Subject: Painting robot for small-parts booths

Hello,

We build and install paint booths for plants that coat housings, fittings and small furniture. They can no longer find enough sprayers, so we want to offer a six-axis painting robot arm that stands on the booth floor. We expect to install 400 a year.

It must carry 7 kg, gun included, with the load's centre up to 100 mm ahead of the tool flange and 100 mm off its axis. Reach is 1.45 m, from the base's turning axis to the wrist centre. The arm must face every direction with no dead sector, and tilt the gun at least 100 degrees either way. We need 3 m/s at full reach and 280 degrees/s from each wrist joint. The flange should return to a taught point within 2 mm from whichever side it comes.

The booth is Zone 1 and full of paint mist, so we ask for IP54. The arm must be ready ten minutes after switch-on, and still know its position after a four-week shutdown.

We supply three colours, solvent and flushing air at up to 16 bar, and compressed air at 7 bar. A colour change may waste at most 75 ml of paint.

The tool flange is ISO 9409-1-40-4-M6. Our anchor plates have three M16 threads: two 420 mm apart, and one 368 mm in front of their middle. The base, with its sockets, must stay within 750 x 550 mm. The arm with all its paint equipment may weigh 300 kg, which is what our floor frames bear. The controls stand in a cabinet outside the booth, fed with 400 V three-phase, and are not part of this job.

An iron and aluminium foundry with its own machine shop will build it. It has no permanent moulds and does no plastics moulding.

Regards

## Design

## What the arm has to hold

The hardest steady load is on the shoulder, with the arm straight out. With estimated link masses it is 36 x 0.35 + 28 x 0.70 + 13 x 1.10 + 3 x 1.32 + 7 x 1.47 = 61 kg m, or about 600 N m. Every kilogram at the elbow adds 7 N m.

At the wrist, the load's centre lies up to 165 mm ahead of the tilt axis and 100 mm aside, a lever of 193 mm. That is 13 N m from the load and about 14 N m with the wrist's own parts. The last axis sees 7 x 9.81 x 0.1 = 6.9 N m.

## Keeping sparks away from solvent

Flameproof motors would each bring a heavy housing, and the shoulder would have to carry four of the six. I put ordinary servo motors in sealed rooms and purge them. Air enters at the elbow and flows back through arm, turret and base to a relief valve that opens at 100 mbar. A flow switch at the outlet proves the purge before power comes on. The rooms hold an estimated 61 l, so ten volumes at 100 l/min take about 6 minutes.

The three wrist motors therefore stay in the elbow and drive the wrist through shafts, so the forearm holds nothing electrical. Two of them at the wrist would also add 2 x 1.9 x 0.54 x 9.81 = 20 N m to a shoulder that has no room for it.

## Links and reach

The shoulder stands 150 mm ahead of axis 1. The lower arm is 700 mm and the forearm 600 mm, which gives 1,450 mm. A forked lower arm would carry the elbow evenly, but its legs would have to stand more than 220 mm apart, because the elbow's rear swings down between them. A single arm on the right lets it swing past, at the price of some twist.

The lower arm is a hollow ductile iron casting with 6 mm walls. Halfway up, its flanks are 121 mm apart between wall centres. If only their straight parts, 33 x 6 mm, carried the full peak moment, the stress would be 1,578,000 / (121 x 198) = 66 N/mm². The elbow housing is aluminium, because iron weighs 2.6 times as much.

## Three hollow gearboxes

A bought cycloidal unit is more compact and has less play. I choose two-stage spur trains, which the machine shop can make and which leave the middle free for cables: 65 mm in axes 1 and 2, 41 mm in axis 3, inside their sleeves. The price is a lobe on each gear case, and some play.

Axes 1 and 2 have the same gearbox, 12:124 and 13:127, or 101 to 1. A 2 kW motor with 6.4 N m gives 6.4 x 101 x 0.94 = 607 N m rated. The current limits allow 1,214 N m on axis 1 and 1,578 N m on axis 2. Axis 3 has a 750 W motor and 228 N m, against about 120 N m from forearm, wrist and load.

At the shoulder's peak the last mesh carries 1,578 / 0.127 = 12.4 kN. It gets module 2, a 40 mm face and case-hardened 16MnCr5. About 8 kN of it reaches the more heavily loaded roller bearing of the counter shaft, which is rated at 22 kN. That shaft floats 0.5 mm endwise, so the case screws cannot clamp the rollers.

Each output turns in one crossed roller bearing, 120 x 180 mm on the two large axes. An overturning moment of about 2 kN m loads it with 2 x 2,000 / 0.15 = 27 kN, against its 100 kN rating. The same moment pulls a floor bolt with 2,000 / 0.365 = 5.5 kN, which is little for an M16, as even class 4.6 is proofed to 35 kN.

## A full circle with a hard stop

A fixed lug against a fixed pin, each 18 mm wide at a radius of 166 mm, would cost 12 degrees of the circle. So the lug sits on a dog that slides 24 mm either way in a channel. The turret gets its ±180 degrees and meets the stop at about ±182, where the dog squeezes a polyurethane block. Inside the base, a loop of harness leaves 0.95 m free for the turn.

## Three wrist drives through one forearm

Three 200 W motors with 8:1 gearheads drive the forearm tube, a hollow shaft in it and a solid shaft in that. Each spur pair has 106 teeth of module 1.25 in all, so the motors stand on one radius of 66.25 mm. The wheels get smaller toward the rear, so each slides past the other pinions at assembly and meets only its own.

Side shafts and bevel gears in the fork turn the tilt body; mitre gears turn the flange. The bevel teeth limit continuous torque to 20 N m on axis 5 and 10 N m on axis 6. Axis 4 has 36 N m. The tube is ductile iron, as the lip seal runs directly on it.

## Paint on the outside, close to the gun

A 4 mm bore holds 12.6 ml per metre. A colour changer at the booth wall would add every metre between wall and robot; one on the forearm would load the shoulder. I put it on the turret with the paint regulator. The paint line's two long runs from there to the gun measure about 2.75 m and hold 35 ml. Six air-piloted valves serve three colours, solvent and air, with one spare.

Their solenoids sit in the purged turret, and only air tubes come out. The paint hoses run outside, so a leak cannot fill a room with motors in it. Power and signal cables run inside through the hollow wheels, with acetal sleeves against chafing.

## What the foundry and the machine shop make

At 400 a year, and without permanent moulds, the housings are sand castings, generally with 1.2 degrees of draft and 2.5 mm of stock on machined faces. Base, turret, gear covers and lower arm are ductile iron. Turret cover, elbow, forearm root and fork are aluminium A356.

Spur gears and counter shafts are hobbed and case-hardened; the two long wrist shafts are turned from 42CrMo4. Plates and brackets are laser cut. The colour changer's manifold is milled from stainless steel. Gaskets are die-cut sponge, squeezed down to steel shims that set their thickness. Motors, bearings, seals, bevel gears, valves, regulators and gun are bought.

## Assembly and service

Each gear cover is built up with its bearing, wheel and counter shaft, and then closes its case. Motors 1 and 2 go in through the turret's side opening. The pedestal is screwed to the wheel of axis 1, and the turret is lowered onto the base. Lower arm, elbow with forearm, and wrist follow; harness, covers and paint equipment come last.

O-rings on the spigots keep oil out of the motor rooms. The wrist motors come off their gearheads through the elbow cover, with the gear room still shut.

## Check against the brief

- **7 kg with the stated offsets:** to be tested. The wrist has little margin, as the gears of axis 5 can also have to bear the torque of axis 6 (about 19 of their 20 N m), and the shoulder needs about 600 of its 607 N m when held straight out. Link weights and the cycle's torque must be settled before release; above these limits, bevel gears or motor 2 must grow.
- **Reach 1.45 m:** met, 1,450 mm.
- **Every direction:** met, ±180 degrees.
- **Gun tilt 100 degrees:** to be tested. The axis has ±115, but at 100 degrees a corner of the gun's bracket clears the cast fork by less than 2 mm at the worst angle of axis 6. Castings can vary by as much, so that corner must be cut back. The last degrees are open only with the bracket turned away. The outside hose limits how far axes 4 and 6 may wind together, and the controller must enforce that.
- **3 m/s at full reach:** met, 3.14 rad/s x 1.45 = 4.6 m/s.
- **Wrist 280 degrees/s:** met, at 320, 400 and 460 for each axis alone. With all three at 280 together the margin is thin: the motor of axis 6 then turns at up to 280 / 6 x (28.9 + 38.5 + 38.5) = 4,940 rpm, and its limit is 5,000. The controller must hold faster combined moves to that limit.
- **Return within 2 mm:** to be tested. The play of axis 1 alone is (0.08 / 127 + 0.07 / 77.5 / 9.77) x 1,515 = 1.1 mm at the flange. Where weight does not hold the teeth to one side, axes 2 and 3 add up to 1.0 and 0.8 mm. The total has to be worked out with the wrist; above 2 mm, the gears must be paired for less play.
- **Zone 1 and IP54:** to be tested. The purge, surface temperatures and battery circuit also need an explosion-protection certificate before release.
- **Ready in ten minutes:** to be tested; about 6 estimated.
- **Position after four weeks:** to be tested. At an estimated 0.15 mA, the 2.6 Ah battery lasts about two years.
- **Three colours, solvent and air at 16 bar:** five of the six valves serve them. The pressure is to be tested on the finished manifold; its valves and fittings are rated for it.
- **Compressed air at 7 bar:** to be tested; the solenoid bank is rated for just 7 bar, so the buyer must say whether the supply can exceed it.
- **75 ml per colour change:** to be tested; 35 ml in the main hoses, plus regulator and short connections. The gun's return hose holds as much again, and more on its way to the dump valve. If the new colour fills it too, the limit is missed, so the valves' timing must keep that colour out.
- **Tool flange and floor bolts:** met, ISO 9409-1-40-4-M6 and three 18.5 mm holes on the given pattern.
- **Base 750 x 550 mm:** met, 663 x 484 mm over the fittings.
- **300 kg:** to be weighed. The arm is specified at 250 kg, and the links with all paint equipment add up to about 275 kg. That misses the specification, so the castings must get lighter or the figure be corrected.

Three more weak spots remain, and I accept none of them yet. The shoulder's buffers absorb only part of a crash at full speed and reach, so the controller's limits must prevent one. As those limits can fail, the shoulder needs a stop that holds such a crash, and that need is missed. Steel sleeves that crush must take the buffers' place before release. Links and load alone bring 54 x 3.14² / 2 = 266 J, and motor and weight add up to 38 J for each degree that they still push. The sleeves' wall and length have to be worked out from that, and so has the first peak of their force, which the blocks and their screws must bear. A crash test with the motor still pushing must show that they and their blocks stop the arm. Such a crash on axis 1 bends the stop pin, which is then replaced; that the pin holds until then must be tested too. With the lower arm far back, the slack conduit comes down to the floor behind the turret, where it can drag over the robot's own cables, so the controller keeps the arm out of those poses. The conduit also needs a support that keeps it off the floor, which is not in the model yet. The model below still has the buffers instead of the sleeves.

design.py (build123d, millimetres) builds the pieces and their assembly, and ends with product, the parts list, where each made piece names the folder of its shop programs. Its other words: bodies: what moves as one, the first standing still; joins: how the copies of a body hold; joints: a tree, each at 0 in the pose drawn; stops: copies that meet at the end of a range; couples: gears, screws, belts and cables; followers: pushed along until they touch; cables: drawn only; order: each copy with the way it comes from, and how far; show: about six seconds of the product at work; stands: false if it is held, hung or bolted down; mounted: what a wall, door or bench holds; pushed: stays until it is moved on; yearly: how many are made in a year; spec: the ratings, loads, sizes and flows of such a product; drives: what moves each axis; tools: tool points with their payload. Part 1 of 6:

FILE: design.py
"""Six-axis painting robot, 7 kg at 1.45 m, with purged motor rooms and its paint equipment on the turret.

Each link is drawn in the robot's own directions: x forward, y to its left, z up.
"""
import functools
import math
from typing import NamedTuple

from build123d import *


# ---- Axes ----
SHOULDER_X, SHOULDER_Z = 150, 486.5
LOWER_ARM, FOREARM, FLANGE_OFFSET = 700, 600, 65
POSE = {1: -42, 2: -27, 3: 30.5, 4: 0, 5: -26.5, 6: 6}
RANGE = {1: (-180, 180), 2: (-90, 120), 3: (-245, 65), 4: (-200, 200), 5: (-115, 115), 6: (-400, 400)}
SPEED = {1: 180, 2: 180, 3: 180, 4: 320, 5: 400, 6: 460}

# ---- Shop standards ----
STOCK = 2.5  # left on cast faces that are machined
DRAFT = 1.2
GASKET, SPONGE = 1, 1.5  # closed-cell FKM sponge, squeezed by a third down to the steel shims that lie in its screw holes
SHIM = {4: 8, 5: 10, 6: 12, 8: 14}  # DIN 988
SHIM_GRIP = 0.3  # the sponge holds its shims until the screws go in
PRESS, SLIP = 0.03, 0.04
LIGHT_PRESS, WIDE_SLIP = 0.02, 0.08  # for bearings and lightly loaded shanks; for seats too wide for a boring head
PITCH = {3: 0.5, 4: 0.7, 5: 0.8, 6: 1, 8: 1.25, 10: 1.5, 12: 1.75, 9.73: 0.907, 13.16: 1.337}
G18, G14 = 9.73, 13.16  # pipe threads ISO 228 G1/8 and G1/4
CORE = {3: 2.5, 4: 3.3, 5: 4.2, 6: 5, 8: 6.8, 10: 8.5, 12: 10.2, G18: 8.8, G14: 11.8}
CLEAR = {3: 3.4, 4: 4.5, 5: 5.5, 6: 6.6, 8: 9, 10: 11}
HEAD = {3: 5.5, 4: 7, 5: 8.5, 6: 10, 8: 13, 10: 16}
SOCKET = {3: 2.5, 4: 3, 5: 4, 6: 5, 8: 6, 10: 8}
SUNK_HEAD = 2.24  # ISO 10642, times the thread
KEY_DEPTH = {4: (2.5, 1.8), 5: (3, 2.3), 6: (3.5, 2.8)}  # DIN 6885, in shaft and hub
# A mesh's play by its module, half off each gear: it covers the errors of centres, spigot and run-out, and gears that run warmer than their case.
BACKLASH = {0.8: 0.06, 1: 0.06, 1.25: 0.07, 1.5: 0.08, 2: 0.08}
SEAT_FIT, NIP, CLAMP_GAP = 0.01, 0.03, 0.2  # a ring's close fit; a matched spacer's excess; the gap under a cap, which leaves its screws' force on the ring
MARK, MARK_DEPTH = 4, 2.5  # the notches on both sides of each joint, which line up at its zero


class Ring(NamedTuple):
    """A bearing or a lip seal."""
    bore: float
    outside: float
    width: float


class Stage(NamedTuple):
    """A pair of spur gears; the pinion's teeth are shifted out, the wheel's in."""
    module: float
    pinion: int
    wheel: int
    width: float
    shift: float = 0

    centres = property(lambda s: s.module * (s.pinion + s.wheel) / 2)
    ratio = property(lambda s: s.wheel / s.pinion)
    pinion_tip = property(lambda s: s.module * (s.pinion + 2 + 2 * s.shift))
    wheel_tip = property(lambda s: s.module * (s.wheel + 2 - 2 * s.shift))


class Motor(NamedTuple):
    """An AC servo motor with brake and resolver; the pinion's shank is pressed into its stub."""
    watts: int
    torque: float
    frame: float
    spigot: float
    circle: float
    screw: int
    stator: float
    brake: float
    resolver: float
    stub: float
    stub_length: float
    shank: float
    kg: float


class Gearbox(NamedTuple):
    """A two-stage spur gearbox. Its heights count from the output face, along the axis toward the motor."""
    last: Stage
    first: Stage
    bearing: Ring
    seal: Ring
    neck_seal: Ring
    counter_bearing: Ring
    counter_seat: float
    key: tuple
    bore: float
    hub_screw: int
    hub_screws: int
    hub_circle: float
    retainer: float
    retainer_t: float
    retainer_screw: int
    wheel_gap: float
    case_screw: int
    flange: float
    dowel: int
    wall: float

    bearing_z = property(lambda g: NOSE_Z + SEAL_LIP + g.seal.width + 1)
    joint_z = property(lambda g: g.bearing_z + g.bearing.width)
    teeth_z = property(lambda g: g.joint_z + g.wheel_gap)
    first_z = property(lambda g: g.teeth_z + g.last.width + 3)
    floor_z = property(lambda g: g.first_z + g.first.width + 3)
    neck_z = property(lambda g: g.floor_z + g.neck_seal.width + 3)
    motor_z = property(lambda g: g.floor_z + g.counter_bearing.width + 7)
    retainer_circle = property(lambda g: (g.bearing.outside + g.retainer) / 2)
    ratio = property(lambda g: g.last.ratio * g.first.ratio)


# ---- Main gearboxes and motors
PILOT, NOSE_Z, SEAL_LIP = 4, 6, 3
O_RING, O_GROOVE, O_DEPTH, O_RING_Z = 2.5, 3.4, 2, 10
SMALL_O_RING, LEAD_IN = 2, (3, 14)  # the wrist's cord; length and angle of the chamfer over which an O-ring enters a bore
RETAINER_SCREWS, RETAINER_START, WHEEL_RIM, WHEEL_WEB = 12, 15, 12, 12
SLEEVE_LENGTH, SLEEVE_WALL, BARB, BARB_LENGTH = 36, 2.5, 0.4, 4
COUNTER_FLOAT = 0.5  # a counter shaft's end float between the ribs of its two roller bearings
MAIN = Gearbox(last=Stage(2, 13, 127, 40, 0.35), first=Stage(1.25, 12, 124, 18, 0.4), bearing=Ring(120, 180, 25), seal=Ring(135, 160, 12),
               neck_seal=Ring(80, 100, 10), counter_bearing=Ring(20, 47, 14), counter_seat=22, key=(6, 16), bore=70, hub_screw=10, hub_screws=12,
               hub_circle=96, retainer=214, retainer_t=13, retainer_screw=6, wheel_gap=8, case_screw=8, flange=20, dowel=8, wall=10)
ELBOW = Gearbox(last=Stage(1.5, 12, 104, 26, 0.4), first=Stage(0.8, 12, 140, 14, 0.4), bearing=Ring(80, 120, 16), seal=Ring(90, 110, 8),
                neck_seal=Ring(55, 72, 8), counter_bearing=Ring(12, 32, 10), counter_seat=15, key=(5, 12), bore=46, hub_screw=8, hub_screws=10,
                hub_circle=62, retainer=150, retainer_t=8, retainer_screw=5, wheel_gap=9, case_screw=6, flange=15, dowel=6, wall=8)
BOX = {1: MAIN, 2: MAIN, 3: ELBOW}
BIG_MOTOR = Motor(2000, 6.4, 100, 95, 115, 8, 112, 44, 30, 24, 22, 12, 6.4)
ELBOW_MOTOR = Motor(750, 2.4, 80, 70, 90, 5, 84, 36, 28, 20, 18, 8, 3.0)
WRIST_MOTOR = Motor(200, 0.64, 60, 35, 44, 4, 48, 30, 22, 18, 16, 12, 1.3)  # spigot, circle and stub are its gearhead's
MOTOR = {1: BIG_MOTOR, 2: BIG_MOTOR, 3: ELBOW_MOTOR}
MOTOR_FLANGE, SHANK_LENGTH, PINION_SHOULDER, PLUG_PITCH, SOCKET_OUT = 14, 22, 0.6, 16, 7
MOTOR_SPIGOT, MOTOR_RING_Z = 9, -7  # an O-ring on the spigot keeps the oil out of the motor room
STUB_GROOVE = (3, 6, 1)  # from, to, depth: the press's fork holds a stub here, so that no force passes its bearings
MOTOR_BUSH = {8: 12, 5: 8}  # thread: body. The motors' screws go into blind bushes, which keep the oil in
GEARHEAD_D, GEARHEAD_LENGTH, GEARHEAD_RATIO = 50, 45, 8
ADAPTER_T, ADAPTER_CIRCLE, ADAPTER_SPIGOT = 8, 70, (50, 3)  # a wrist motor comes off its gearhead here, from the motor room
SEALING_RING = (4.1, 8, 1)  # DIN 7603 A, under the head of each gearhead screw
OUTPUT_Z1, OUTPUT_Y2, OUTPUT_Y3 = 140, -160, -150  # where the output faces of the three gearboxes lie
COUNTER_ANGLE = {1: 145, 2: 100, 3: 180}  # about the gearbox's axis
MOTOR_ANGLE = {1: -85, 2: 18, 3: 66}  # about the counter shaft
MOTOR_TURN = {1: 0, 2: 180, 3: -45}  # the way that its plugs face
CASE_SCREWS = {1: 14, 2: 14, 3: 12}
DOWEL_FLOAT = 0.5  # of the second dowel of a pair, either way along its slot
CASE_R = {1: 152, 2: 162, 3: 97}
COUNTER_LOBE = {1: 102, 2: 102, 3: 74}
MOTOR_LOBE = {2: 86, 3: 66}
PAN_CORNER, SHOULDER_FILLER, OIL_PLUG_ANGLE = (-170, -92, 44), (124, -80), {1: 125, 2: 120, 3: 200}  # the filler by radius and angle; the plugs about the counter shaft
COVER_RIM, COVER_DOME, DOME_RUN = 10, 12, 30
GAUGE_SEAT, GAUGE_SEAT_Z, GAUGE_HOLES = (-170, -115, -29, 29), 27, [(-128, 15), (-128, -15)]  # on the shoulder's cover, for the gauge that calibrates the axis
MARK_ANGLE = {1: 90, 2: 180, 3: 180}

# ---- End stops; each is met 2 or 3 degrees past the axis's range ----
# Axis 1: the pin on the base meets a dog under the gear pan squarely. The dog first slides along its channel, so that the turret has more than one turn,
# and then squeezes a buffer. A crash at full speed and reach also bends the pin, which yields before its socket and is then replaced.
DOG, DOG_LUG, DOG_TRAVEL, DOG_PLAY = (32, 50, 14), (22, 18, 27), 24, 0.4  # across the channel, along it, height
DOG_BUFFER, DOG_STROKE, DOG_SEAT_Z = 45, 30, 27
DOG_PLATE, DOG_PLATE_T, DOG_SCREW_X, DOG_SCREW_Y = (60, 200), 5, 22.5, (22, 60)
# Axis 2: the arm's flank, thickened there, presses a buffer squarely against a steel block, which sits in a pocket of the gear cover close to the hub.
BUFFER_D, BUFFER_H, BUFFER_ALONG, BUFFER_RISE, OVERRUN = 50, 25, 94, 35, 3
STOP_BLOCK, STOP_SEAT_Z, STOP_FOOT, STOP_SCREWS = (40, 50, 60), 9, 14, [(13, 14.5), (13, -14.5)]
STRIKE_WALL, STRIKE_LENGTH = 14, 64
# Axis 3: a lug on the arm meets a polyurethane pad, which is bonded over a rib on an ear of the gear cover.
ELBOW_STOP_R, ELBOW_STOP_ANGLE, ELBOW_PAD_HALF, ELBOW_PAD_T, ELBOW_EAR_HALF = (76, 118), -12, 15, 12, 13  # halves in degrees
ELBOW_RIB, ELBOW_RIB_H, ELBOW_RIB_GRIP = (82, 112, 10), 11, 0.3  # from and to a radius, and its width
ARM_LUG_R, ARM_LUG_HALF, ARM_LUG_Z = (78, 116), 8, 13

# ---- Base ----
DRUM_R, DRUM_H, BASE_HALF, BASE_REAR, BASE_WALL = 222, 88, 242, -335, 8
BOX_FRONT, BOX_REAR, BOX_HALF, BOX_H, LID_RIM = -192, -355, 130, 150, 20
BLOCK_FRONT, BLOCK_H, SLOPE_TOP, SLOPE_ANGLE = -150, 156, -238, 46
FOOT_X, FOOT_TIP, FOOT_HALF, FOOT_H, NOTCH_X, NOTCH_HALF = 250, 277, 31, 40, 206, 44
REAR_BOLT_X, REAR_BOLT_Y, REAR_FOOT_H, FLOOR_BOLT = -118, 210, 46, 18.5  # three M16 floor bolts
SEAT_D, SEAT_Z, SEAT_THICK, SEAT_PILOT, SEAT_CIRCLE, SEAT_SCREWS = 376, 78, 13, 296, 330, 12
BOTTOM_D, BOTTOM_OPENING, BOTTOM_T, BOTTOM_CIRCLE, BOTTOM_SCREWS, BOTTOM_Z = 410, 366, 4, 388, 10, 6
SQUARE_CAP, SQUARE_CAP_AT = (46, 4, 3), (-190, 186)  # side, height, depth of its foot
LID_T, SIDE_LID, SIDE_LID_Y, SIDE_LID_DOWN = 4, (104, 76), 188, 68
PLATE, PLATE_Z, PLATE_T = (220, 110), 78, 6
SOCKETS = {"power": (45, 80, 44), "signal": (-25, 80, 30), "sensor": (5, 103, 12)}  # y, z, thread; the last keeps the purge switches' intrinsically safe wires apart
PURGE_IN, PURGE_OUT, PURGE_SWITCH = (-68, 98), (-68, 60), (-5, 50)
FLOW_SWITCH = (22, 40, 12)  # diameter, length, socket
PEDESTAL_R, PEDESTAL_RIM, PEDESTAL_CONE, NECK_R, PEDESTAL_DECK = 187, 97, 108, 110, 18
JACK_R, JACK_ANGLE, JACK_SEAT = 168, 97, 100  # a blanked hole, for a screw that presses the pedestal off its seat
PIN_X, PIN_D, PIN_FOOT, PIN_TOP, PIN_BOSS, PIN_COLLAR = 166, 18, 112, 158, 38, 30
PIN_SHANK = (22, 33)
BOARD_PLUGS = {**{n: (32, 18 * n - 63) for n in range(1, 7)}, "link": (-38, 20), "battery": (-38, -30)}
BOARD, BOARD_HOLES, BOARD_T, BOARD_AT, STANDOFF = (100, 130), (90, 120), 1.6, (-274, 35), 10
BATTERY, BATTERY_AT = (60, 32, 20), (-274, -70)

# ---- Harness
TRUNK_Z, TRUNK_R, ARM_TRUNK_R = 42, 23.5, 15  # its height in the base, and its radius there and in the arm
LOOP_R, LOOP_ANGLES = 124, (145, 92, 39, -14, -67, -120)  # from its clamp it runs round inside the base: 0.95 m lie free for the +-180 degrees of axis 1
STRAP, STRAP_HALF, STRAP_LEG, TIE, TIE_AT, TIE_NECK = 2, 7, 19, (4.8, 1.3), 13, 5  # the brackets that it is tied to
EARTH_R, EARTH_ASIDE, LUG = 50, 11, (8.5, 1.7, 4.8, 16)  # beside a hub's dowel; the lug's width, thickness, barrel and reach
CLIP_REACH, CLIP_RISE, CLIP_TAB, CLIP_WIDTH, CLIP_SEAT_Y, CLIP_BOSS = 24, 17.5, 2.2, 12.7, -208, 16  # a cushioned clamp holds it halfway up the arm, behind the core plug
GUARD_LIP, GUARD_NECK, GUARD_T = 54, 48.6, 3  # a sleeve leads it into the elbow, past the heads of the hub screws
ELBOW_BEND, PLUG_LENGTH = 36, 35  # the radius of its bend there; the straight run to a wrist motor's socket

# ---- Turret ----
TURRET_PARTING, TURRET_WALL, TURRET_RIGHT, TURRET_NOOK = -24, 7, -100, (95, -50)
TURRET_OUTLINE = [(265, 223, 35), (168, 485, 132), (-20, 441, 152), (-127, 304, 66), (35, 218, -20), (92, 223, 35)]  # x, z, radius
TURRET_HUMP = (126, 96, 390)  # a cone about axis 1 in the right wall: radius at its foot and its top, height
SIDE_PLUGS, SIDE_PAD, SIDE_PAD_H = [(44, 222), (94, 222)], (26, 112, 206, 238), 4  # for changing the oil of axis 1: along its case's left wall, and height
PLUG_SEAT_DEPTH = 1.5  # of the spot faces that the bonded seals of side plugs and level plug lie on
OIL_DOME, OIL_DOME_Y, OIL_DOME_R, OIL_DOME_TOP = (-181, -60), -105, 23, 320  # it holds that case's air, so that the oil can stand over the first stage and its upper bearing
LEVEL_PLUG = (-150, 279)  # x, z, in the dome's right wall
BREATHER = (-120, -111)  # x, y, in the dome's roof, above the hot oil; its taper thread seals without a seat
SLANT_Y, SLANT_Z, SLANT = 205, 200, 23
RIM_WIDTH, RIM_THICK, SHOULDER_KNEE, SHOULDER_CONE = 30, 16, 8, 46
EYE, EYE_D, EYE_HALF = (18, 628), 30, 13
EYE_OUTLINE = [(*EYE, 33), (-35, 560, 20), (135, 590, 18)]
SUMP, SUMP_Y, SUMP_PLUG_Y, SUMP_PLUG_Z = (214, 250, 56), -84, -63, 189
COVER_SCREWS = [(147, 597), (259, 540), (266, 214), (86, 214), (-108, 546), (-172, 342), (-168, 272)]  # x, z
COVER_FLANGE, COVER_WALL, COVER_Y, COVER_END = 14, 6, 190, 10
HOOD_ROOT = [(241, 500, 36), (-66, 458, 76), (-112, 282, 30), (247, 282, 30)]
HOOD_FACE = [(238, 474, 34), (-96, 468, 38), (-107, 287, 30), (242, 287, 30)]
CHIN, CHIN_Y = [(258, 286, 22), (84, 286, 22), (84, 240, 22), (258, 240, 22)], 214
AIR_PAD_Y, AIR_PLATE_T = 195, 6
AIR_PLATE = [(232, 474, 34), (56, 474, 34), (30, 330, 8), (258, 330, 8)]
AIR_PLATE_SCREWS = [(253, 468), (253, 358), (222, 496), (66, 496), (35, 468), (35, 358)]
AIR_BOX, AIR_BOX_AT, AIR_BOX_WALL, AIR_PORT_PITCH, AIR_PORT_Y, AIR_INLET_Y = (154, 142, 70), (142, 403), 10, 43, 26, 42
AIR_ELBOW, CHECK_ELBOW, LONG_ELBOW, PAINT_ELBOW = (16, 15.5, 23.5), (24, 18, 22), (14, 28, 20), (14, 12, 20)  # across flats, height, reach
PILOT_HEIGHT, VALVE_HEIGHT, INLET_HEIGHT = 18, 40, 12
AIR_WINDOW, REGULATOR, AIR_STUD = (110, 96), (38, 80, 44), 16
BULKHEAD, BULKHEAD_AT, BULKHEAD_Z, BULKHEAD_T, BULKHEAD_WINDOW = (158, 84), (141, 114), 544, 6, (122, 52)
PILOT_ROWS, PILOT_COUNT, PILOT_PITCH, PILOT_X = (-10, 8), 7, 13, -10
SOLENOIDS = (118, 40, 38)
SHEET = 4  # bent to an inner radius of one thickness
PAINT_BRACKET = (-126, -40, 356, 500, 292)  # rear, front, bottom, top, outer edge
PAINT_BRACKET_SCREWS = [(-54, 444), (-54, 484), (-100, 443)]
PAINT_REGULATOR, PAINT_REGULATOR_AT = (66, 74), (-82, 398)
VALVE_BLOCK, VALVE_BLOCK_AT, VALVE_PITCH, VALVE_COUNT = (32, 84, 34), (247, 474), 26, 3
INLET_INSET, INLET_ACCESS, SPARE_HOSE = 8, 18, (-96, 234, 612)  # the bracket's holes let a socket reach the inlets
SEAT_DEPTH, SEAT_BORE, NEEDLE_D, NEEDLE_LIFT = 11, 3, 4.5, 1.5
HOLDER_X, HOLDER_AT, HOLDER_R, HOLDER_BORE, HOLDER_SCREWS = -208, (236, 308), 46, 56, [(-112, 296), (-112, 332), (-80, 314)]
CONDUIT_D, CLAMP_D, CLAMP_LENGTH, CLAMP_RISE, CLAMP_SPAN = 26, 38, 30, 22, 52
CLAMP_PAD = (-45, 136, 522)

# ---- Lower arm ----
ARM_PARTING, ARM_WALL = -172, 6
ARM_ROWS = [(0, 77, -158, -238), (LOWER_ARM, 50, -148, -214)]  # along, half width, inner face, outer face
ARM_CHAMFER = (24, 26)
HUB = {2: (0, 80, -246, 118, 16), 3: (LOWER_ARM, 63, -224, 92, 14)}  # along, radius, outer face, opening, floor
CAP_RIM, CAP_T, CAP_SPIGOT = 4, 4, 8
CORE_PLUG_Z, CORE_PLUG_D, CORE_PLUG_T = 350, 72, 5
HUB_PIP, HUB_PIP_ANGLE = 6, 231  # on the shoulder's hub, for the calibrating gauge

# ---- Elbow ----
ELBOW_WALL, ELBOW_RIGHT, ELBOW_FRONT, ELBOW_REAR = 7, -83, 195, (15, 5, 191)
ELBOW_ROWS = [(-190, 66, 76, -116, 100, 40, 52), (-120, 84, 92, -123, 105, 44, 62), (-50, 100, 106, -128, 106, 48, 66), (20, 113, 116, -131, 102, 50, 66), (90, 116, 118, -131, 95, 48, 60),
              (138, 111, 115, -128, 89, 40, 50), (170, 101, 112, -118, 84, 33, 39), (198, 92, 108, -104, 78, 28, 29)]  # x, left side above and below, bottom, top, left corners, right top corner
BULGE, BULGE_Y = [(14, -6, 14), (-153, -6, 14), (-104, -40, 54), (-114, -91, 14), (14, -91, 14)], 143
ELBOW_SEAM, ELBOW_SLANT = (138, 100), 17
ELBOW_COVER_SCREWS = [(-15, 60), (-15, -22), (-15, -102), (-172, 88), (-172, -110)]  # along the joint from the seam, z
ELBOW_CLAMP = (-50, -52)
DIFFUSER_AT = (-80, 12, 56)
WRIST_SEAT_X, WRIST_FLOOR_X, WRIST_ROOM_R, LOBE_R = 135, 147, 63, 27
WRIST_MOTOR_ANGLE = {4: -106, 5: 22, 6: -46}
WRIST_SOCKET_ANGLE = {4: -28, 5: 140, 6: 0}  # each motor's sockets face free room
# The wheels get smaller toward the rear, so that each slides past the other pinions and meets only its own.
ROLL_STAGE, TILT_STAGE, TURN_STAGE = Stage(1.25, 12, 94, 14, 0.4), Stage(1.25, 18, 88, 10), Stage(1.25, 23, 83, 10)
WHEEL_X = {4: 178, 5: 166, 6: 153}
B6000, STEADIED = Ring(10, 26, 8), (4, 5)  # the two long pinions run in a bearing of the forearm root as well
END_FLOAT = 0.6  # the inner shaft is located in the fork, and floats in the elbow
WRIST_GEAR_PLUGS = [(158, 20), (158, -64)]  # x, z; filler and drain of the elbow's front gear room, which runs in fluid grease
ROOT_FLANGE = [(64, 50, 28), (-54, 50, 28), (-54, -76, 28), (80, -76, 28)]  # y, z, radius
ROOT_SCREWS = [(37, 63), (-36, 63), (-66, 38), (-70, -14), (-62, -80), (20, -91), (76, -78), (75, -12)]
ROOT_DOWELS = [(84, -42), (-68, -48)]
ROOT_T, ROOT_R, ROOT_FLARE, SEAM_X = 14, 53, (125, 38), 314  # the flare: radius, length

# ---- Forearm ----
TUBE_BEARING, TUBE_SEAL, TUBE_BEARING_X = Ring(70, 90, 10), Ring(75, 95, 8), (196, 294)
TUBE_REAR, TUBE_R, TUBE_COLLAR, WRIST_R, TUBE_FRONT, TUBE_WALL = 188, 48, 334, 56.5, 480, 6
ROLL_CIRCLE, ROLL_SCREWS = 55, 6
ROOT_PRESS, ROLL_SHIM = 0.04, (76, 1)  # the press lasts in a warm aluminium root; the shim is ground to the measured stack and the nip, and preloads the tube's bearings
B6800, B6804, B6805, B6901 = Ring(10, 19, 5), Ring(20, 32, 7), Ring(25, 37, 7), Ring(12, 24, 6)
SHAFT_BEARING_X, HOLLOW_SHAFT, HOLLOW_SEAT, INNER_SHAFT, INNER_SEAT = (TUBE_REAR, 471), (26, 15), 24, 14, 12
CIRCLIP, CIRCLIP_GROOVE = 1.2, (23.9, 1.3)  # DIN 471 for 25
SHAFT_RING_X, SHAFT_RING_GROOVE = 491, (11.5, 2.6)  # an O-ring closes the gap between the two shafts

# ---- Wrist; x from the wrist centre ----
FORK_REAR = TUBE_FRONT - FOREARM
CHEEK_R, CHEEK_Y, SLOT_HALF, SLOT_REAR, SCOOP = 47, 56, 24.5, -56, (33, 30)
FORK_SCREW, FORK_SCREW_SEAT, FORK_DOWEL_Z = 35, -104, 44
SIDE_STAGE, CENTRE_GEAR_X, FORK_FLOOR = Stage(1, 24, 54, 10), {5: -114, 6: -98}, -87
SIDE_BEARING_X, SIDE_GEAR, SIDE_NOSE = (-84, -41), (34, 4, 20), 15.4  # length, short hub, hub diameter; what bears on the inner rings
SIDE_KEY, SIDE_WASHER, SIDE_RELIEF = (4, 12, -97), (5.3, 15, 1), (17, 5)  # width, length and place; ISO 7093; the room for the end screw in the tube's face
LOCK_GROOVE, LOCK_ASIDE = (21, 3.2), 1.4  # floor of the side spacer's V groove; how far ahead of its middle the cone-point screw stands
PINION_SHIM, WHEEL_SHIM = 1, 1  # ground to suit: they set the bevel gears' mounting distances and take up the axles' end float
BEVEL, MITRE = Stage(1.25, 15, 45, 8, 0.2), Stage(1.5, 20, 20, 5.5)
CHEEK_ROOM, CHEEK_BEARING_Y, CAP_Y, AXLE_END, AXLE_COLLAR = 62, 28, 52, 6, 28
AXLE_WAY, FACE_SEAL, FACE_SEAL_GRIP, MITRE_FLOAT = 29, Ring(39.6, 46, 2.25), 0.1, 0.3  # a seal in each cheek runs on the tilt body
DRIVE_HEX, DRIVE_ROUND = 13, 14.8  # tilt body and mitre gears are pressed onto hexagons, across flats and corners
FORK_PLUGS = [((-96, 0), 51, 22), ((-16, 41), 43, 19), ((-16, -41), 43, 19)]  # place, seat, wall; grease for the spur gears and each bevel pair
WRIST_CAP_D, WRIST_CAP_CIRCLE, WRIST_BOSS_D, WRIST_BOSS_Y = 84, 73, 46, 62
LEFT_CAP_D, LEFT_CAP_CIRCLE, LEFT_CAP_T, CAP_RING_T = 78, 69, 2.5, 1.5  # a ring covers the left cap's screws
FLANGE_BEARING_X, MITRE_ROOM, MITRE_NOSE, FLANGE_PRELOAD = (25, 45), 34, 12.4, 0.01
NOSE_CAP_X, NOSE_CAP_T, NOSE_CAP_BORE, NOSE_CAP_CIRCLE, NOSE_CAP_ANGLES = FLANGE_BEARING_X[1] + B6805.width, 4.5, 32, 57, (55, 125, 235, 305)
NOSE_SEAL, NOSE_RING_SEAT = Ring(28, 35, 4), (42.4, 1.4)  # a lip seal in the nose cap, and an O-ring under it
DRUM, TILT_HALF, NOSE_D, NOSE_X = 44, 24, 64, (49.5, NOSE_CAP_X - CLAMP_GAP)
GREASE_ANGLE, TILT_MARK_X = 50, 8
FLANGE_D, FLANGE_CIRCLE, FLANGE_RECESS, FLANGE_T = 50, 40, 25, 8  # ISO 9409-1-40-4-M6
GUN_BRACKET, TOOL_DISC = (30, -53, 138), (52, 2)  # half width, where it bends, reach; the disc under its screws
GUN_SCREWS, GUN_AT, GUN_TILT = [(98, 2), (124, 2)], (181, -25, 2), 17


# ======== Sketches and bodies ========

def polar(radius, angle, about=(0, 0)):
    return about[0] + radius * math.cos(math.radians(angle)), about[1] + radius * math.sin(math.radians(angle))


def circle_of(diameter, count, start=0, about=(0, 0)):
    return [polar(diameter / 2, start + 360 * k / count, about) for k in range(count)]


def corners_of(width, height, about=(0, 0)):
    return [(about[0] + i * width / 2, about[1] + j * height / 2) for i, j in ((1, 1), (-1, 1), (-1, -1), (1, -1))]


def oblong(width, height, radius, about=(0, 0)):
    """The corners of a rounded rectangle."""
    return [(*p, radius) for p in corners_of(width - 2 * radius, height - 2 * radius, about)]


def span(x0, x1, y0, y1, radius):
    return oblong(abs(x1 - x0), abs(y1 - y0), radius, ((x0 + x1) / 2, (y0 + y1) / 2))


def sector(radii, angle, half, corner=3, about=(0, 0)):
    """The corners of a piece of a ring that reaches half degrees to each side of an angle."""
    inner, outer = radii[0] + corner, radii[1] - corner
    return [(*polar(r, angle + way * (half - math.degrees(corner / r)), about), corner) for way, r in ((-1, inner), (-1, outer), (1, outer), (1, inner))]


def belt(corners, grow=0, least=3):
    """The outline that a belt takes round circles (x, y, radius), counter-clockwise; a negative radius is a hollow corner."""
    if len(corners) == 1:
        return Wire.make_circle(corners[0][2] + grow, Plane((*corners[0][:2], 0)))
    pairs = list(zip(corners, [*corners[1:], corners[0]]))
    normals = [math.degrees(math.atan2(b[1] - a[1], b[0] - a[0]) - math.acos((a[2] - b[2]) / math.dist(a[:2], b[:2]))) for a, b in pairs]
    arcs = []
    for (x, y, radius), before, after in zip(corners, [normals[-1], *normals], normals):
        turn = (after - before) % 360 - (360 if radius < 0 else 0)
        kept = max(radius + grow, min(radius, least)) if radius > 0 else min(radius + grow, -3)
        centre = polar((radius + grow - kept) / math.cos(math.radians(turn / 2)), before + turn / 2, (x, y))
        arcs.append([polar(kept, before + turn * t, centre) for t in (0, 0.5, 1)])
    return Wire([edge for a, b in zip(arcs, [*arcs[1:], arcs[0]]) for edge in (Edge.make_three_point_arc(*a), Edge.make_line(a[2], b[0]))])


def spaced(corners, grow, count, start=0.0):
    """Places at even steps round an outline, to half a millimetre."""
    path = belt(corners, grow)
    return [tuple(round(2 * v) / 2 for v in tuple(path @ ((k + start) / count % 1))[:2]) for k in range(count)]


def outline(points):
    """A face through points; a third number chamfers that corner, or rounds it if it is negative."""
    edges, ends = [], []
    for a, b, c in zip([points[-1], *points], points, [*points[1:], points[0]]):
        corner, size = Vector(*b[:2]), b[2] if len(b) > 2 else 0
        back, on = (Vector(*a[:2]) - corner).normalized(), (Vector(*c[:2]) - corner).normalized()
        half = math.radians(back.get_angle(on)) / 2
        leg = size if size >= 0 else -size / math.tan(half)
        ends.append((corner + back * leg, corner + on * leg))
        if size > 0:
            edges.append(Edge.make_line(*ends[-1]))
        elif size < 0:
            edges.append(Edge.make_three_point_arc(ends[-1][0], corner + (back + on).normalized() * (size - size / math.sin(half)), ends[-1][1]))
    edges += [Edge.make_line(a[1], b[0]) for a, b in zip(ends, [*ends[1:], ends[0]]) if (a[1] - b[0]).length > 1e-6]
    return Face(Wire(edges))


def half_section(points):
    """The half section of a round piece about z, from (diameter, z, chamfer)."""
    return Plane.XZ * outline([(d / 2, *rest) for d, *rest in points])


def spun(points):
    return Solid.revolve(half_section(points), 360, Axis.Z)


class Side(NamedTuple):
    """A plane of a piece, and the way that it faces."""
    plane: Plane
    way: int = 1

    normal = property(lambda s: s.plane.z_dir * s.way)

    def out(self, height):
        return Side(self.plane.offset(height * self.way), self.way)

    def back(self):
        return Side(self.plane, -self.way)

    def spot(self, x=0, y=0, turn=0):
        return Location(Plane(self.plane.from_local_coords((x, y, 0)), x_dir=self.plane.x_dir, z_dir=self.normal)) * Rot(0, 0, turn)

    def spots(self, points):
        return [self.spot(*p) for p in points]


def top(z): return Side(Plane.XY.offset(z))
def under(z): return top(z).back()
def right(y): return Side(Plane.XZ.offset(-y))
def left(y): return right(y).back()
def front(x): return Side(Plane.YZ.offset(x))
def rear(x): return front(x).back()


def lofted(side, rows, edges=(0, 0), ruled=True):
    """A body through rows (height, corners, grow), with the edges of its two ends rounded."""
    body = Solid.make_loft([side.out(h).plane * belt(corners, grow, max(1, *edges) + 1) for h, corners, grow in rows], ruled)
    for (height, *_), radius in zip((rows[0], rows[-1]), edges):
        if radius:
            level = side.out(height).plane
            body = body.fillet(radius, [e for e in body.edges() if abs(level.to_local_coords(e @ 0.5).Z) < 1e-4])
    return body


def block(side, corners, low, high, edges=(0, 0), grow=0, draft=DRAFT):
    """A body between two heights that narrows by the draft both ways from the side's plane."""
    heights = (low, 0, high) if low < 0 < high and draft else (low, high)
    return lofted(side, [(h, corners, grow - abs(h) * math.tan(math.radians(draft))) for h in heights], edges)


def prism(side, corners, low, high, grow=0):
    return Solid.extrude(Face(side.out(low).plane * belt(corners, grow)), side.normal * (high - low))


def blend(builder, body, radius):
    """Joins a body to the piece, with a fillet along the seam."""
    before = builder.part
    add(body)
    fillet(new_edges(before, body, combined=builder.part), radius)


def beyond(side):
    """All that lies in front of a side."""
    return prism(side, oblong(2400, 2400, 10), 0, 900)


# ======== Machined features; each piece keeps the list of its own for the shop ========

class Feature(NamedTuple):
    kind: str
    side: Side
    places: list
    sizes: dict
    name: str


FEATURES = []


def piece(function):
    @functools.cache
    @functools.wraps(function)
    def build(*sizes):
        first = len(FEATURES)
        part = function(*sizes)
        part.features = FEATURES[first:]
        del FEATURES[first:]
        return part
    return build


def cut_round(kind, name, side, places, shape, **sizes):
    FEATURES.append(Feature(kind, side, places, sizes, name))
    tool = spun(shape)
    add([spot * tool for spot in side.spots(places)], mode=Mode.SUBTRACT)


def facing(name, side, corners, stock=STOCK, grow=0):
    """A free face, milled flat."""
    FEATURES.append(Feature("facing", side, [belt(corners, grow)], dict(above=stock), name))
    add(prism(side, corners, 0, stock + 2, grow + 8), mode=Mode.SUBTRACT)


def pocket(name, side, shapes, depth, above=0, grow=0, through=False):
    FEATURES.append(Feature("pocket", side, [belt(c, grow) for c in shapes], dict(depth=depth, above=above, through=through, corner=min(r + grow for c in shapes for *_, r in c if r > 0)), name))
    add([prism(side, c, -depth, above + 0.5, grow) for c in shapes], mode=Mode.SUBTRACT)


def bore(name, side, places, d, depth, above=0, fit=False, through=False):
    """A flat-bottomed bore; a seat has a lead-in."""
    mouth = [(d, -0.5), (d + 1, 0)] if fit else [(d, above + 0.5)]
    cut_round("bore", name, side, places, [(0, -depth), (d, -depth), *mouth, (0, mouth[-1][1])], d=d, depth=depth, above=above, fit=fit, through=through)


def spot_face(name, side, places, d, above):
    bore(name, side, places, d, 0, above)


def back_face(name, side, places, d, hole, above=STOCK):
    """A seat on the far side of a wall, cut through the hole."""
    cut_round("back face", name, side, places, [(0, 0), (d, 0), (d, above + 1), (0, above + 1)], d=d, hole=hole, above=above)


def back_chamfer(name, side, places, d):
    """An O-ring's lead-in on the far side of a wall, cut through the bore."""
    length, angle = LEAD_IN
    mouth = d + 2 * length * math.tan(math.radians(angle))
    cut_round("back chamfer", name, side, places, [(0, -length), (d, -length), (mouth, 0), (0, 0)], d=d, mouth=mouth, angle=angle)


def spigot(name, side, d, outside, height):
    """A pilot that stands on a flat seat."""
    cut_round("spigot", name, side, [(0, 0)], [(d, 0), (outside, 0), (outside, height + 1), (d - 3, height + 1), (d, height - 0.5)], d=d, outside=outside, above=height)


def point_of(d):
    return d / 2 / math.tan(math.radians(70))


def drilled(name, side, places, d, depth=0, through=0, above=0, sunk=0, reamed=False):
    """Holes, blind to a depth or through a thickness."""
    end = [(0, -through - 0.5), (d, -through - 0.5)] if through else [(0, -depth - point_of(d)), (d, -depth)]
    wide = sunk or (d + 0.8 if reamed and not above else 0)
    mouth = [(d, (d - wide) / 2), (wide, 0)] if wide else [(d, above + 0.5)]
    cut_round("hole", name, side, places, [*end, *mouth, (0, mouth[-1][1])], d=d, depth=depth, through=through, above=above, sunk=wide, reamed=reamed)


def hole_and_slot(side, dowels, d, depth):
    """Takes a pair of dowels: the first in a reamed hole, the second in a slot that points to it."""
    (x0, y0), (x1, y1) = dowels
    angle = math.degrees(math.atan2(y1 - y0, x1 - x0))
    drilled("dowel", side, [(x0, y0)], d, depth, reamed=True)
    pocket("dowel slot", side, [[(*polar(way * DOWEL_FLOAT, angle, (x1, y1)), (d + SEAT_FIT) / 2) for way in (1, -1)]], depth)


def tapped(name, side, places, size, depth=0, through=0, above=0):
    core, deeper = CORE[size], depth + 2 * PITCH[size]
    end = [(0, -through - 0.5), (size, -through - 0.5)] if through else [(0, -deeper - point_of(core)), (core, -deeper), (core, -depth), (size, -depth)]
    cut_round("thread", name, side, places, [*end, (size, above + 0.5), (0, above + 0.5)], d=size, depth=depth, through=through, above=above)


def turned(points):
    """The piece's round body."""
    FEATURES.append(Feature("turned", top(0), [half_section(points)], {}, "profile"))
    revolve(half_section(points), Axis.Z)


def key_seat(shaft, width, length, z):
    """A DIN 6885 A keyway in a shaft, on the side of +x."""
    pocket("keyway", front(shaft / 2), [[(0, z + way * (length - width) / 2, width / 2) for way in (-1, 1)]], KEY_DEPTH[width][0])


def keyway(shaft, width, z0, z1):
    """The keyway of a hub."""
    reach = shaft / 2 + KEY_DEPTH[width][1]
    FEATURES.append(Feature("keyway", top(0), [], dict(w=width, to=reach, z0=z0, z1=z1), "keyway"))
    add(Solid.make_box(reach, width, z1 - z0, Plane((0, -width / 2, z0))), mode=Mode.SUBTRACT)


def sync_mark(side, start, end, depth=MARK_DEPTH):
    pocket("sync mark", side, [[(*p, MARK / 2) for p in (start, end)]], depth)


def hexagon(flats, z0, z1):
    return Solid.extrude(Plane.XY.offset(z0) * outline(circle_of(flats / math.cos(math.pi / 6), 6)), (0, 0, z1 - z0))

def drive_hexagon(z0, z1):
    """Six flats on a shaft's lower end, a press fit in their hub."""
    corners = [(*p, 0.3) for p in circle_of((DRIVE_HEX + LIGHT_PRESS - 0.6) / math.cos(math.pi / 6), 6)]
    FEATURES.append(Feature("contour", under(z0), [belt(corners)], dict(depth=z1 - z0, d=12, chamfer=0), "hexagon"))
    extrude(Plane.XY.offset(z0) * Face(Wire.make_circle(DRIVE_ROUND), [belt(corners)]), z1 - z0, dir=(0, 0, 1), mode=Mode.SUBTRACT)


def flank(module, count, shift, radius):
    """Half the angle of an involute tooth at a radius; the pressure angle is 20 degrees."""
    pressure, pitch = math.radians(20), module * count / 2
    at = math.acos(min(pitch * math.cos(pressure) / radius, 1))
    return math.degrees((module * (math.pi / 2 + 2 * shift * math.tan(pressure)) - BACKLASH[module] / 2) / (2 * pitch) + math.tan(pressure) - pressure - math.tan(at) + at)


def teeth(module, count, shift, z0, z1):
    """Hobbed teeth, the first on the side of +x. A pinion's are cut from its chamfered blank; a wheel gets a toothed rim."""
    FEATURES.append(Feature("teeth", top(0), [], dict(module=module, teeth=count, shift=shift, z0=z0, z1=z1), "teeth"))
    pitch, is_pinion, level = module * count / 2, count < 40, Plane.XY.offset(z0)
    tip, root = pitch + module * (1 + shift) + 0.05 * is_pinion, pitch - module * (1.25 - shift)
    foot = max(root, pitch * math.cos(math.radians(20)))
    edges, arcs = [], 3 if is_pinion else 1
    radii = [foot + (tip - foot) * (step / (2 * arcs)) ** (1 + is_pinion) for step in range(2 * arcs + 1)]
    for k in range(count):
        def on(radius, way, tooth=k):
            return polar(radius, 360 * tooth / count + way * flank(module, count, shift, radius))
        for way in (-1, 1):
            edges += [Edge.make_three_point_arc(*(on(radius, way) for radius in radii[2 * arc:2 * arc + 3])) for arc in range(arcs)]
            if root < foot:
                edges.append(Edge.make_line(on(root, way), on(foot, way)))
        edges += [Edge.make_line(on(tip, -1), on(tip, 1)), Edge.make_line(on(root, 1), on(root, -1, k + 1))]
    inside = Wire(edges) if is_pinion else Wire.make_circle(root - 0.5)
    extrude(level * Face(Wire.make_circle(tip + 2), [inside]), z1 - z0, dir=(0, 0, 1), mode=Mode.SUBTRACT)
    if not is_pinion:
        extrude(level * Face(Wire(edges), [inside]), z1 - z0, dir=(0, 0, 1))


def meshed(turn, count, mate, toward):
    """How far a gear is turned whose mate, turned by turn, sees it in the direction toward."""
    return toward + 180 - (180 - (toward - turn) * count) / mate


# ======== Gear cases ========

GEARBOX_PLANE = {1: Plane.XY.offset(OUTPUT_Z1),
                 2: Plane((SHOULDER_X, OUTPUT_Y2, SHOULDER_Z), x_dir=(1, 0, 0), z_dir=(0, 1, 0)),
                 3: Plane((0, OUTPUT_Y3, 0), x_dir=(1, 0, 0), z_dir=(0, 1, 0))}
COUNTER = {n: polar(g.last.centres, COUNTER_ANGLE[n]) for n, g in BOX.items()}
MOTOR_AT = {n: polar(g.first.centres, MOTOR_ANGLE[n], COUNTER[n]) for n, g in BOX.items()}
CASE = {1: [(0, 0, CASE_R[1]), (*COUNTER[1], COUNTER_LOBE[1]), PAN_CORNER],
        2: [(0, 0, CASE_R[2]), (*MOTOR_AT[2], MOTOR_LOBE[2]), (*COUNTER[2], COUNTER_LOBE[2])],
        3: [(0, 0, CASE_R[3]), (*MOTOR_AT[3], MOTOR_LOBE[3]), (*COUNTER[3], COUNTER_LOBE[3])]}
CASE_HOLES = {n: spaced(CASE[n], -g.flange * 0.55, CASE_SCREWS[n]) for n, g in BOX.items()}
CASE_DOWELS = {n: spaced(CASE[n], -g.flange * 0.5, 2, 1 / CASE_SCREWS[n]) for n, g in BOX.items()}
MOTOR_HOLES = {n: circle_of(m.circle, 4, 45 + MOTOR_TURN[n], MOTOR_AT[n]) for n, m in MOTOR.items()}
OIL_PLUG = {n: polar(g.first.centres * 0.62, OIL_PLUG_ANGLE[n], COUNTER[n]) for n, g in BOX.items()}
OIL_PLUGS = {n: [at, polar(*SHOULDER_FILLER)] if n == 2 else [at] for n, at in OIL_PLUG.items()}
EARTH_AT, STRAP_AT = (polar(EARTH_R, 90 + way * EARTH_ASIDE) for way in (1, -1))
ARM_TAPER = (ARM_ROWS[0][1] - ARM_ROWS[1][1]) / LOWER_ARM
ARM_FLANK = ARM_ROWS[0][1] - ARM_TAPER * BUFFER_ALONG  # the arm's half width where it meets its buffers
CENTRE = [(0, 0)]


def gear_side(axis, z):
    """A level of a gearbox, facing its motor."""
    return Side(GEARBOX_PLANE[axis].offset(z))


def stop_face(end, way):
    """The foot of an axis 2 stop block's face, and the direction in which the arm presses on it."""
    along = end + way * OVERRUN - 90
    push = along + way * (90 - math.degrees(ARM_TAPER))
    return polar(BUFFER_H, push, polar(ARM_FLANK, along + way * 90, polar(BUFFER_ALONG, along))), push


STOP_FACES = [stop_face(end, way) for end, way in zip(RANGE[2], (-1, 1))]
STOP_HOLES = [polar(y, push + 90, polar(x, push, at)) for at, push in STOP_FACES for x, y in STOP_SCREWS]
STOP_PLAN = oblong(*STOP_BLOCK[:2], 5, (STOP_BLOCK[0] / 2, 0))
STOP_SEATS = [[(*polar(y, push + 90, polar(x, push, at)), radius) for x, y, radius in STOP_PLAN] for at, push in STOP_FACES]
DOG_AT, DOG_END = (-PIN_X, 0), DOG[1] / 2 + DOG_TRAVEL
DOG_SEAT, DOG_CHANNEL = oblong(*DOG_PLATE, 8, DOG_AT), oblong(DOG[0], 2 * (DOG_END + DOG_BUFFER), 7, DOG_AT)
DOG_HOLES = [p for y in DOG_SCREW_Y for p in corners_of(2 * DOG_SCREW_X, 2 * y, DOG_AT)]
ELBOW_EAR = sector(ELBOW_STOP_R, ELBOW_STOP_ANGLE, ELBOW_EAR_HALF, 5)
ELBOW_RIB_PLAN = [(*polar(end + way * ELBOW_RIB[2] / 2, ELBOW_STOP_ANGLE), ELBOW_RIB[2] / 2) for end, way in zip(ELBOW_RIB, (1, -1))]


def dome_z(g):
    """The level of a gear cover's flat outside."""
    return g.joint_z - COVER_RIM - COVER_DOME * g.flange / MAIN.flange


def nose_face(axis):
    """The diameter of a gear cover's end."""
    g = BOX[axis]
    return g.bearing.outside + 2 * g.flange + 2 if axis == 1 else g.seal.outside + 14


def hub_holes(g):
    """The screws of an output hub; a dowel takes the place of the first."""
    dowel, *screws = circle_of(g.hub_circle, g.hub_screws, 90)
    return screws, [dowel]


def gear_room(axis):
    """The oil room, narrower inside the bolting flange."""
    g, side = BOX[axis], gear_side(axis, 0)
    thread, thin = g.joint_z + 3 * g.case_screw, g.wall * 0.8
    rows = [(g.joint_z - STOCK - 1, -g.flange), (thread, -g.flange), (thread + g.flange * 0.6, -thin), (g.floor_z, -thin)]
    return lofted(side, [(z, CASE[axis], grow) for z, grow in rows], (0, 4))


def gear_wall(axis):
    """The gear case as the motor room sees it: a wall, and bosses for seal, counter shaft and motor."""
    g, side = BOX[axis], gear_side(axis, 0)
    wall = block(side.out(g.floor_z), CASE[axis], -90, g.wall, (0, 5), grow=-0.5, draft=0)
    bosses = [((0, 0), g.neck_seal.outside / 2 + 8, g.neck_z), (COUNTER[axis], g.counter_bearing.outside / 2 + 8, g.motor_z - 0.5),
              (MOTOR_AT[axis], MOTOR[axis].frame * 0.65, g.motor_z + STOCK)]
    return [wall, *(prism(side, [(*at, radius)], g.floor_z, z) for at, radius, z in bosses)]


def machine_gear_case(axis, open_face=False):
    g, motor = BOX[axis], MOTOR[axis]
    joint, floor = gear_side(axis, g.joint_z).back(), gear_side(axis, g.floor_z).back()
    if open_face:
        facing("gear case joint", joint, CASE[axis])
    else:
        pocket("gear case joint", joint, [CASE[axis]], 0, 40 if axis == 2 else STOCK, grow=2)
    bore("neck", floor, CENTRE, g.neck_seal.bore + 4, g.neck_z - g.floor_z + 0.5, through=True)
    bore("neck seal seat", floor, CENTRE, g.neck_seal.outside, g.neck_seal.width, fit=True)
    bore("counter bearing seat", floor, [COUNTER[axis]], g.counter_bearing.outside - LIGHT_PRESS, g.counter_bearing.width, fit=True)
    bore("counter bearing relief", floor.out(-g.counter_bearing.width), [COUNTER[axis]], g.counter_bearing.outside - 8, 1.5)
    bore("motor spigot", floor, [MOTOR_AT[axis]], motor.spigot + SLIP, g.motor_z - g.floor_z + STOCK + 0.5, through=True, fit=True)
    back_face("motor seat", gear_side(axis, g.motor_z), [MOTOR_AT[axis]], motor.frame * 1.36, motor.spigot)
    back_chamfer("motor lead-in", gear_side(axis, g.motor_z), [MOTOR_AT[axis]], motor.spigot + SLIP)
    bush, sunk = MOTOR_BUSH[motor.screw], motor.screw + 0.5
    bore("motor bush heads", floor, MOTOR_HOLES[axis], bush + 2.5, sunk)
    drilled("motor bushes", floor.out(-sunk), MOTOR_HOLES[axis], bush, through=g.motor_z - g.floor_z - sunk, above=sunk, reamed=True)
    tapped("gear cover screws", joint, CASE_HOLES[axis], g.case_screw, 2.25 * g.case_screw)
    drilled("dowels", joint, CASE_DOWELS[axis], g.dowel, 2 * g.dowel, reamed=True)


@functools.cache
def gear_cover_bodies(axis):
    """Outside and core of a gear cover."""
    g, side = BOX[axis], top(0)
    rim, dome = g.joint_z - COVER_RIM, dome_z(g)
    nose = g.bearing.outside + 2 * g.flange + 4
    with BuildPart() as outside:
        add(lofted(side, [(dome, CASE[axis], -DOME_RUN * g.flange / MAIN.flange), (rim, CASE[axis], -0.4), (g.joint_z + STOCK, CASE[axis], 0)]))
        fillet(outside.edges().group_by(Axis.Z)[0], 40)
        revolve(half_section([(0, NOSE_Z), (nose_face(axis), NOSE_Z, -4), (nose, dome + 3), (0, dome + 3)]), Axis.Z)
        if axis == 3:
            add(block(under(g.joint_z + STOCK), ELBOW_EAR, 0, g.joint_z + STOCK - dome, (0, 1.5)))
            add(block(under(dome + 1), ELBOW_RIB_PLAN, 0, ELBOW_RIB_H + 1, (0, 1)))
        else:
            pads, height, grow = ([DOG_SEAT], DOG_SEAT_Z - STOCK, 0) if axis == 1 else (STOP_SEATS, NOSE_Z, 5)
            add([block(under(height), pad, height - rim, 0, (0, 2), grow=grow, draft=-3) for pad in pads])
    with BuildPart() as core:
        add(block(top(g.joint_z), CASE[axis], dome + g.wall - g.joint_z, STOCK + 1, (4, 0), grow=-g.flange - 2, draft=0))
        add([prism(side, [corner], 0, g.motor_z) for corner in ((0, 0, g.retainer / 2 + 3), (*COUNTER[axis], g.counter_bearing.outside / 2 + 9), *((*at, 13) for at in OIL_PLUGS[axis]))], mode=Mode.SUBTRACT)
        if axis == 1:
            add(prism(side, DOG_SEAT, 0, g.motor_z, 2), mode=Mode.SUBTRACT)
        elif axis == 2:
            add([prism(side, [(*at, 8), (at[0] - g.flange, at[1], 8)], 0, g.motor_z) for at in GAUGE_HOLES], mode=Mode.SUBTRACT)
        lip, seal, seat = (d - 2 * STOCK for d in (g.seal.bore + 4, g.seal.outside, g.bearing.outside))
        revolve(half_section([(0, NOSE_Z - 1), (lip, NOSE_Z - 1), (lip, NOSE_Z + SEAL_LIP + STOCK), (seal, NOSE_Z + SEAL_LIP + STOCK), (seal, g.bearing_z + STOCK),
                              (seat, g.bearing_z + STOCK), (seat, g.joint_z + STOCK + 1), (0, g.joint_z + STOCK + 1)]), Axis.Z)
    return outside.part, core.part


@piece
def make_gear_cover(axis):
    g, (outside, core) = BOX[axis], gear_cover_bodies(axis)
    joint, seat = top(g.joint_z), under(g.joint_z - COVER_RIM - 1)
    with BuildPart() as cover:
        add(outside)
        add(core, mode=Mode.SUBTRACT)
        facing("joint face", joint, CASE[axis])
        if axis == 3:
            facing("ear", joint, ELBOW_EAR)
        bore("bearing seat", joint, CENTRE, g.bearing.outside + 2 * SEAT_FIT, g.bearing.width, fit=True)
        bore("seal seat", top(g.bearing_z), CENTRE, g.seal.outside, g.seal.width + 1, fit=True)
        bore("counter bearing seat", joint, [COUNTER[axis]], g.counter_bearing.outside - LIGHT_PRESS, g.counter_bearing.width, fit=True)
        bore("counter bearing relief", joint.out(-g.counter_bearing.width), [COUNTER[axis]], g.counter_bearing.outside - 8, 1.5)
        tapped("retainer screws", joint, circle_of(g.retainer_circle, RETAINER_SCREWS, RETAINER_START), g.retainer_screw, 2.4 * g.retainer_screw)
        drilled("screw holes", joint, CASE_HOLES[axis], CLEAR[g.case_screw], through=COVER_RIM + 1)
        hole_and_slot(joint, CASE_DOWELS[axis], g.dowel, g.dowel + 1)
        spot_face("screw seats", seat, CASE_HOLES[axis], HEAD[g.case_screw] + 2, g.joint_z - COVER_RIM - NOSE_Z if axis == 2 else COVER_DOME)
        spot_face("oil plug seat", seat, OIL_PLUGS[axis], 16, COVER_DOME)
        tapped("oil plug", joint, OIL_PLUGS[axis], G18, through=COVER_RIM + COVER_DOME)
        bore("seal lip", under(NOSE_Z), CENTRE, g.seal.bore + 4, SEAL_LIP + 0.5, through=True)
        sync_mark(under(NOSE_Z), *(polar(nose_face(axis) / 2 + out, MARK_ANGLE[axis]) for out in (-3, 4)))
        if axis == 1:
            pocket("dog plate seat", under(DOG_SEAT_Z), [DOG_SEAT], 0, STOCK, grow=1)
            pocket("dog channel", under(DOG_SEAT_Z), [DOG_CHANNEL], DOG[2])
            tapped("dog plate screws", under(DOG_SEAT_Z), DOG_HOLES, 6, 12.5)
        elif axis == 2:
            pocket("stop block seats", under(NOSE_Z), STOP_SEATS, STOP_SEAT_Z - NOSE_Z, grow=WIDE_SLIP)
            tapped("stop block screws", under(STOP_SEAT_Z), STOP_HOLES, 10, 18.5)
            pocket("gauge seat", under(GAUGE_SEAT_Z), [span(*GAUGE_SEAT, 6)], 0, 6)
            tapped("gauge screws", under(GAUGE_SEAT_Z), GAUGE_HOLES, 5, 9)
    return cover.part


def make_gear_pan(): return make_gear_cover(1)
def make_shoulder_gear_cover(): return make_gear_cover(2)
def make_elbow_gear_cover(): return make_gear_cover(3)


# ======== Base ========

BASE_PLAN = [(0, 0, DRUM_R), (-100, BASE_HALF - 14, 14), (BASE_REAR + 14, BASE_HALF - 14, 14), (BASE_REAR + 14, 14 - BASE_HALF, 14), (-100, 14 - BASE_HALF, 14)]
BOX_PLAN = span(BOX_REAR, BOX_FRONT, -BOX_HALF, BOX_HALF, 14)
LID_SCREWS = [(x, y) for x in (BOX_REAR + 13, BOX_FRONT - 13) for y in (13 - BOX_HALF, 0, BOX_HALF - 13)]
SLOPE = Side(Plane((SLOPE_TOP, 0, BLOCK_H), x_dir=(0, -1, 0), z_dir=(-math.sin(math.radians(SLOPE_ANGLE)), 0, math.cos(math.radians(SLOPE_ANGLE)))))
SIDE_LIDS = [(way * SIDE_LID_Y, -SIDE_LID_DOWN) for way in (1, -1)]
SIDE_LID_SCREWS = corners_of(SIDE_LID[1] - 16, SIDE_LID[0] - 16)
PLATE_SCREWS = [(y, PLATE_Z + z) for y in (10 - PLATE[0] / 2, 0, PLATE[0] / 2 - 10) for z in (9 - PLATE[1] / 2, PLATE[1] / 2 - 9)]
JACK_HOLE = [polar(JACK_R, JACK_ANGLE)]
REAR_BOLTS = [(REAR_BOLT_X, way * REAR_BOLT_Y) for way in (1, -1)]
EARTH_STUDS = [(BLOCK_FRONT - 40, -SIDE_LID_Y)]
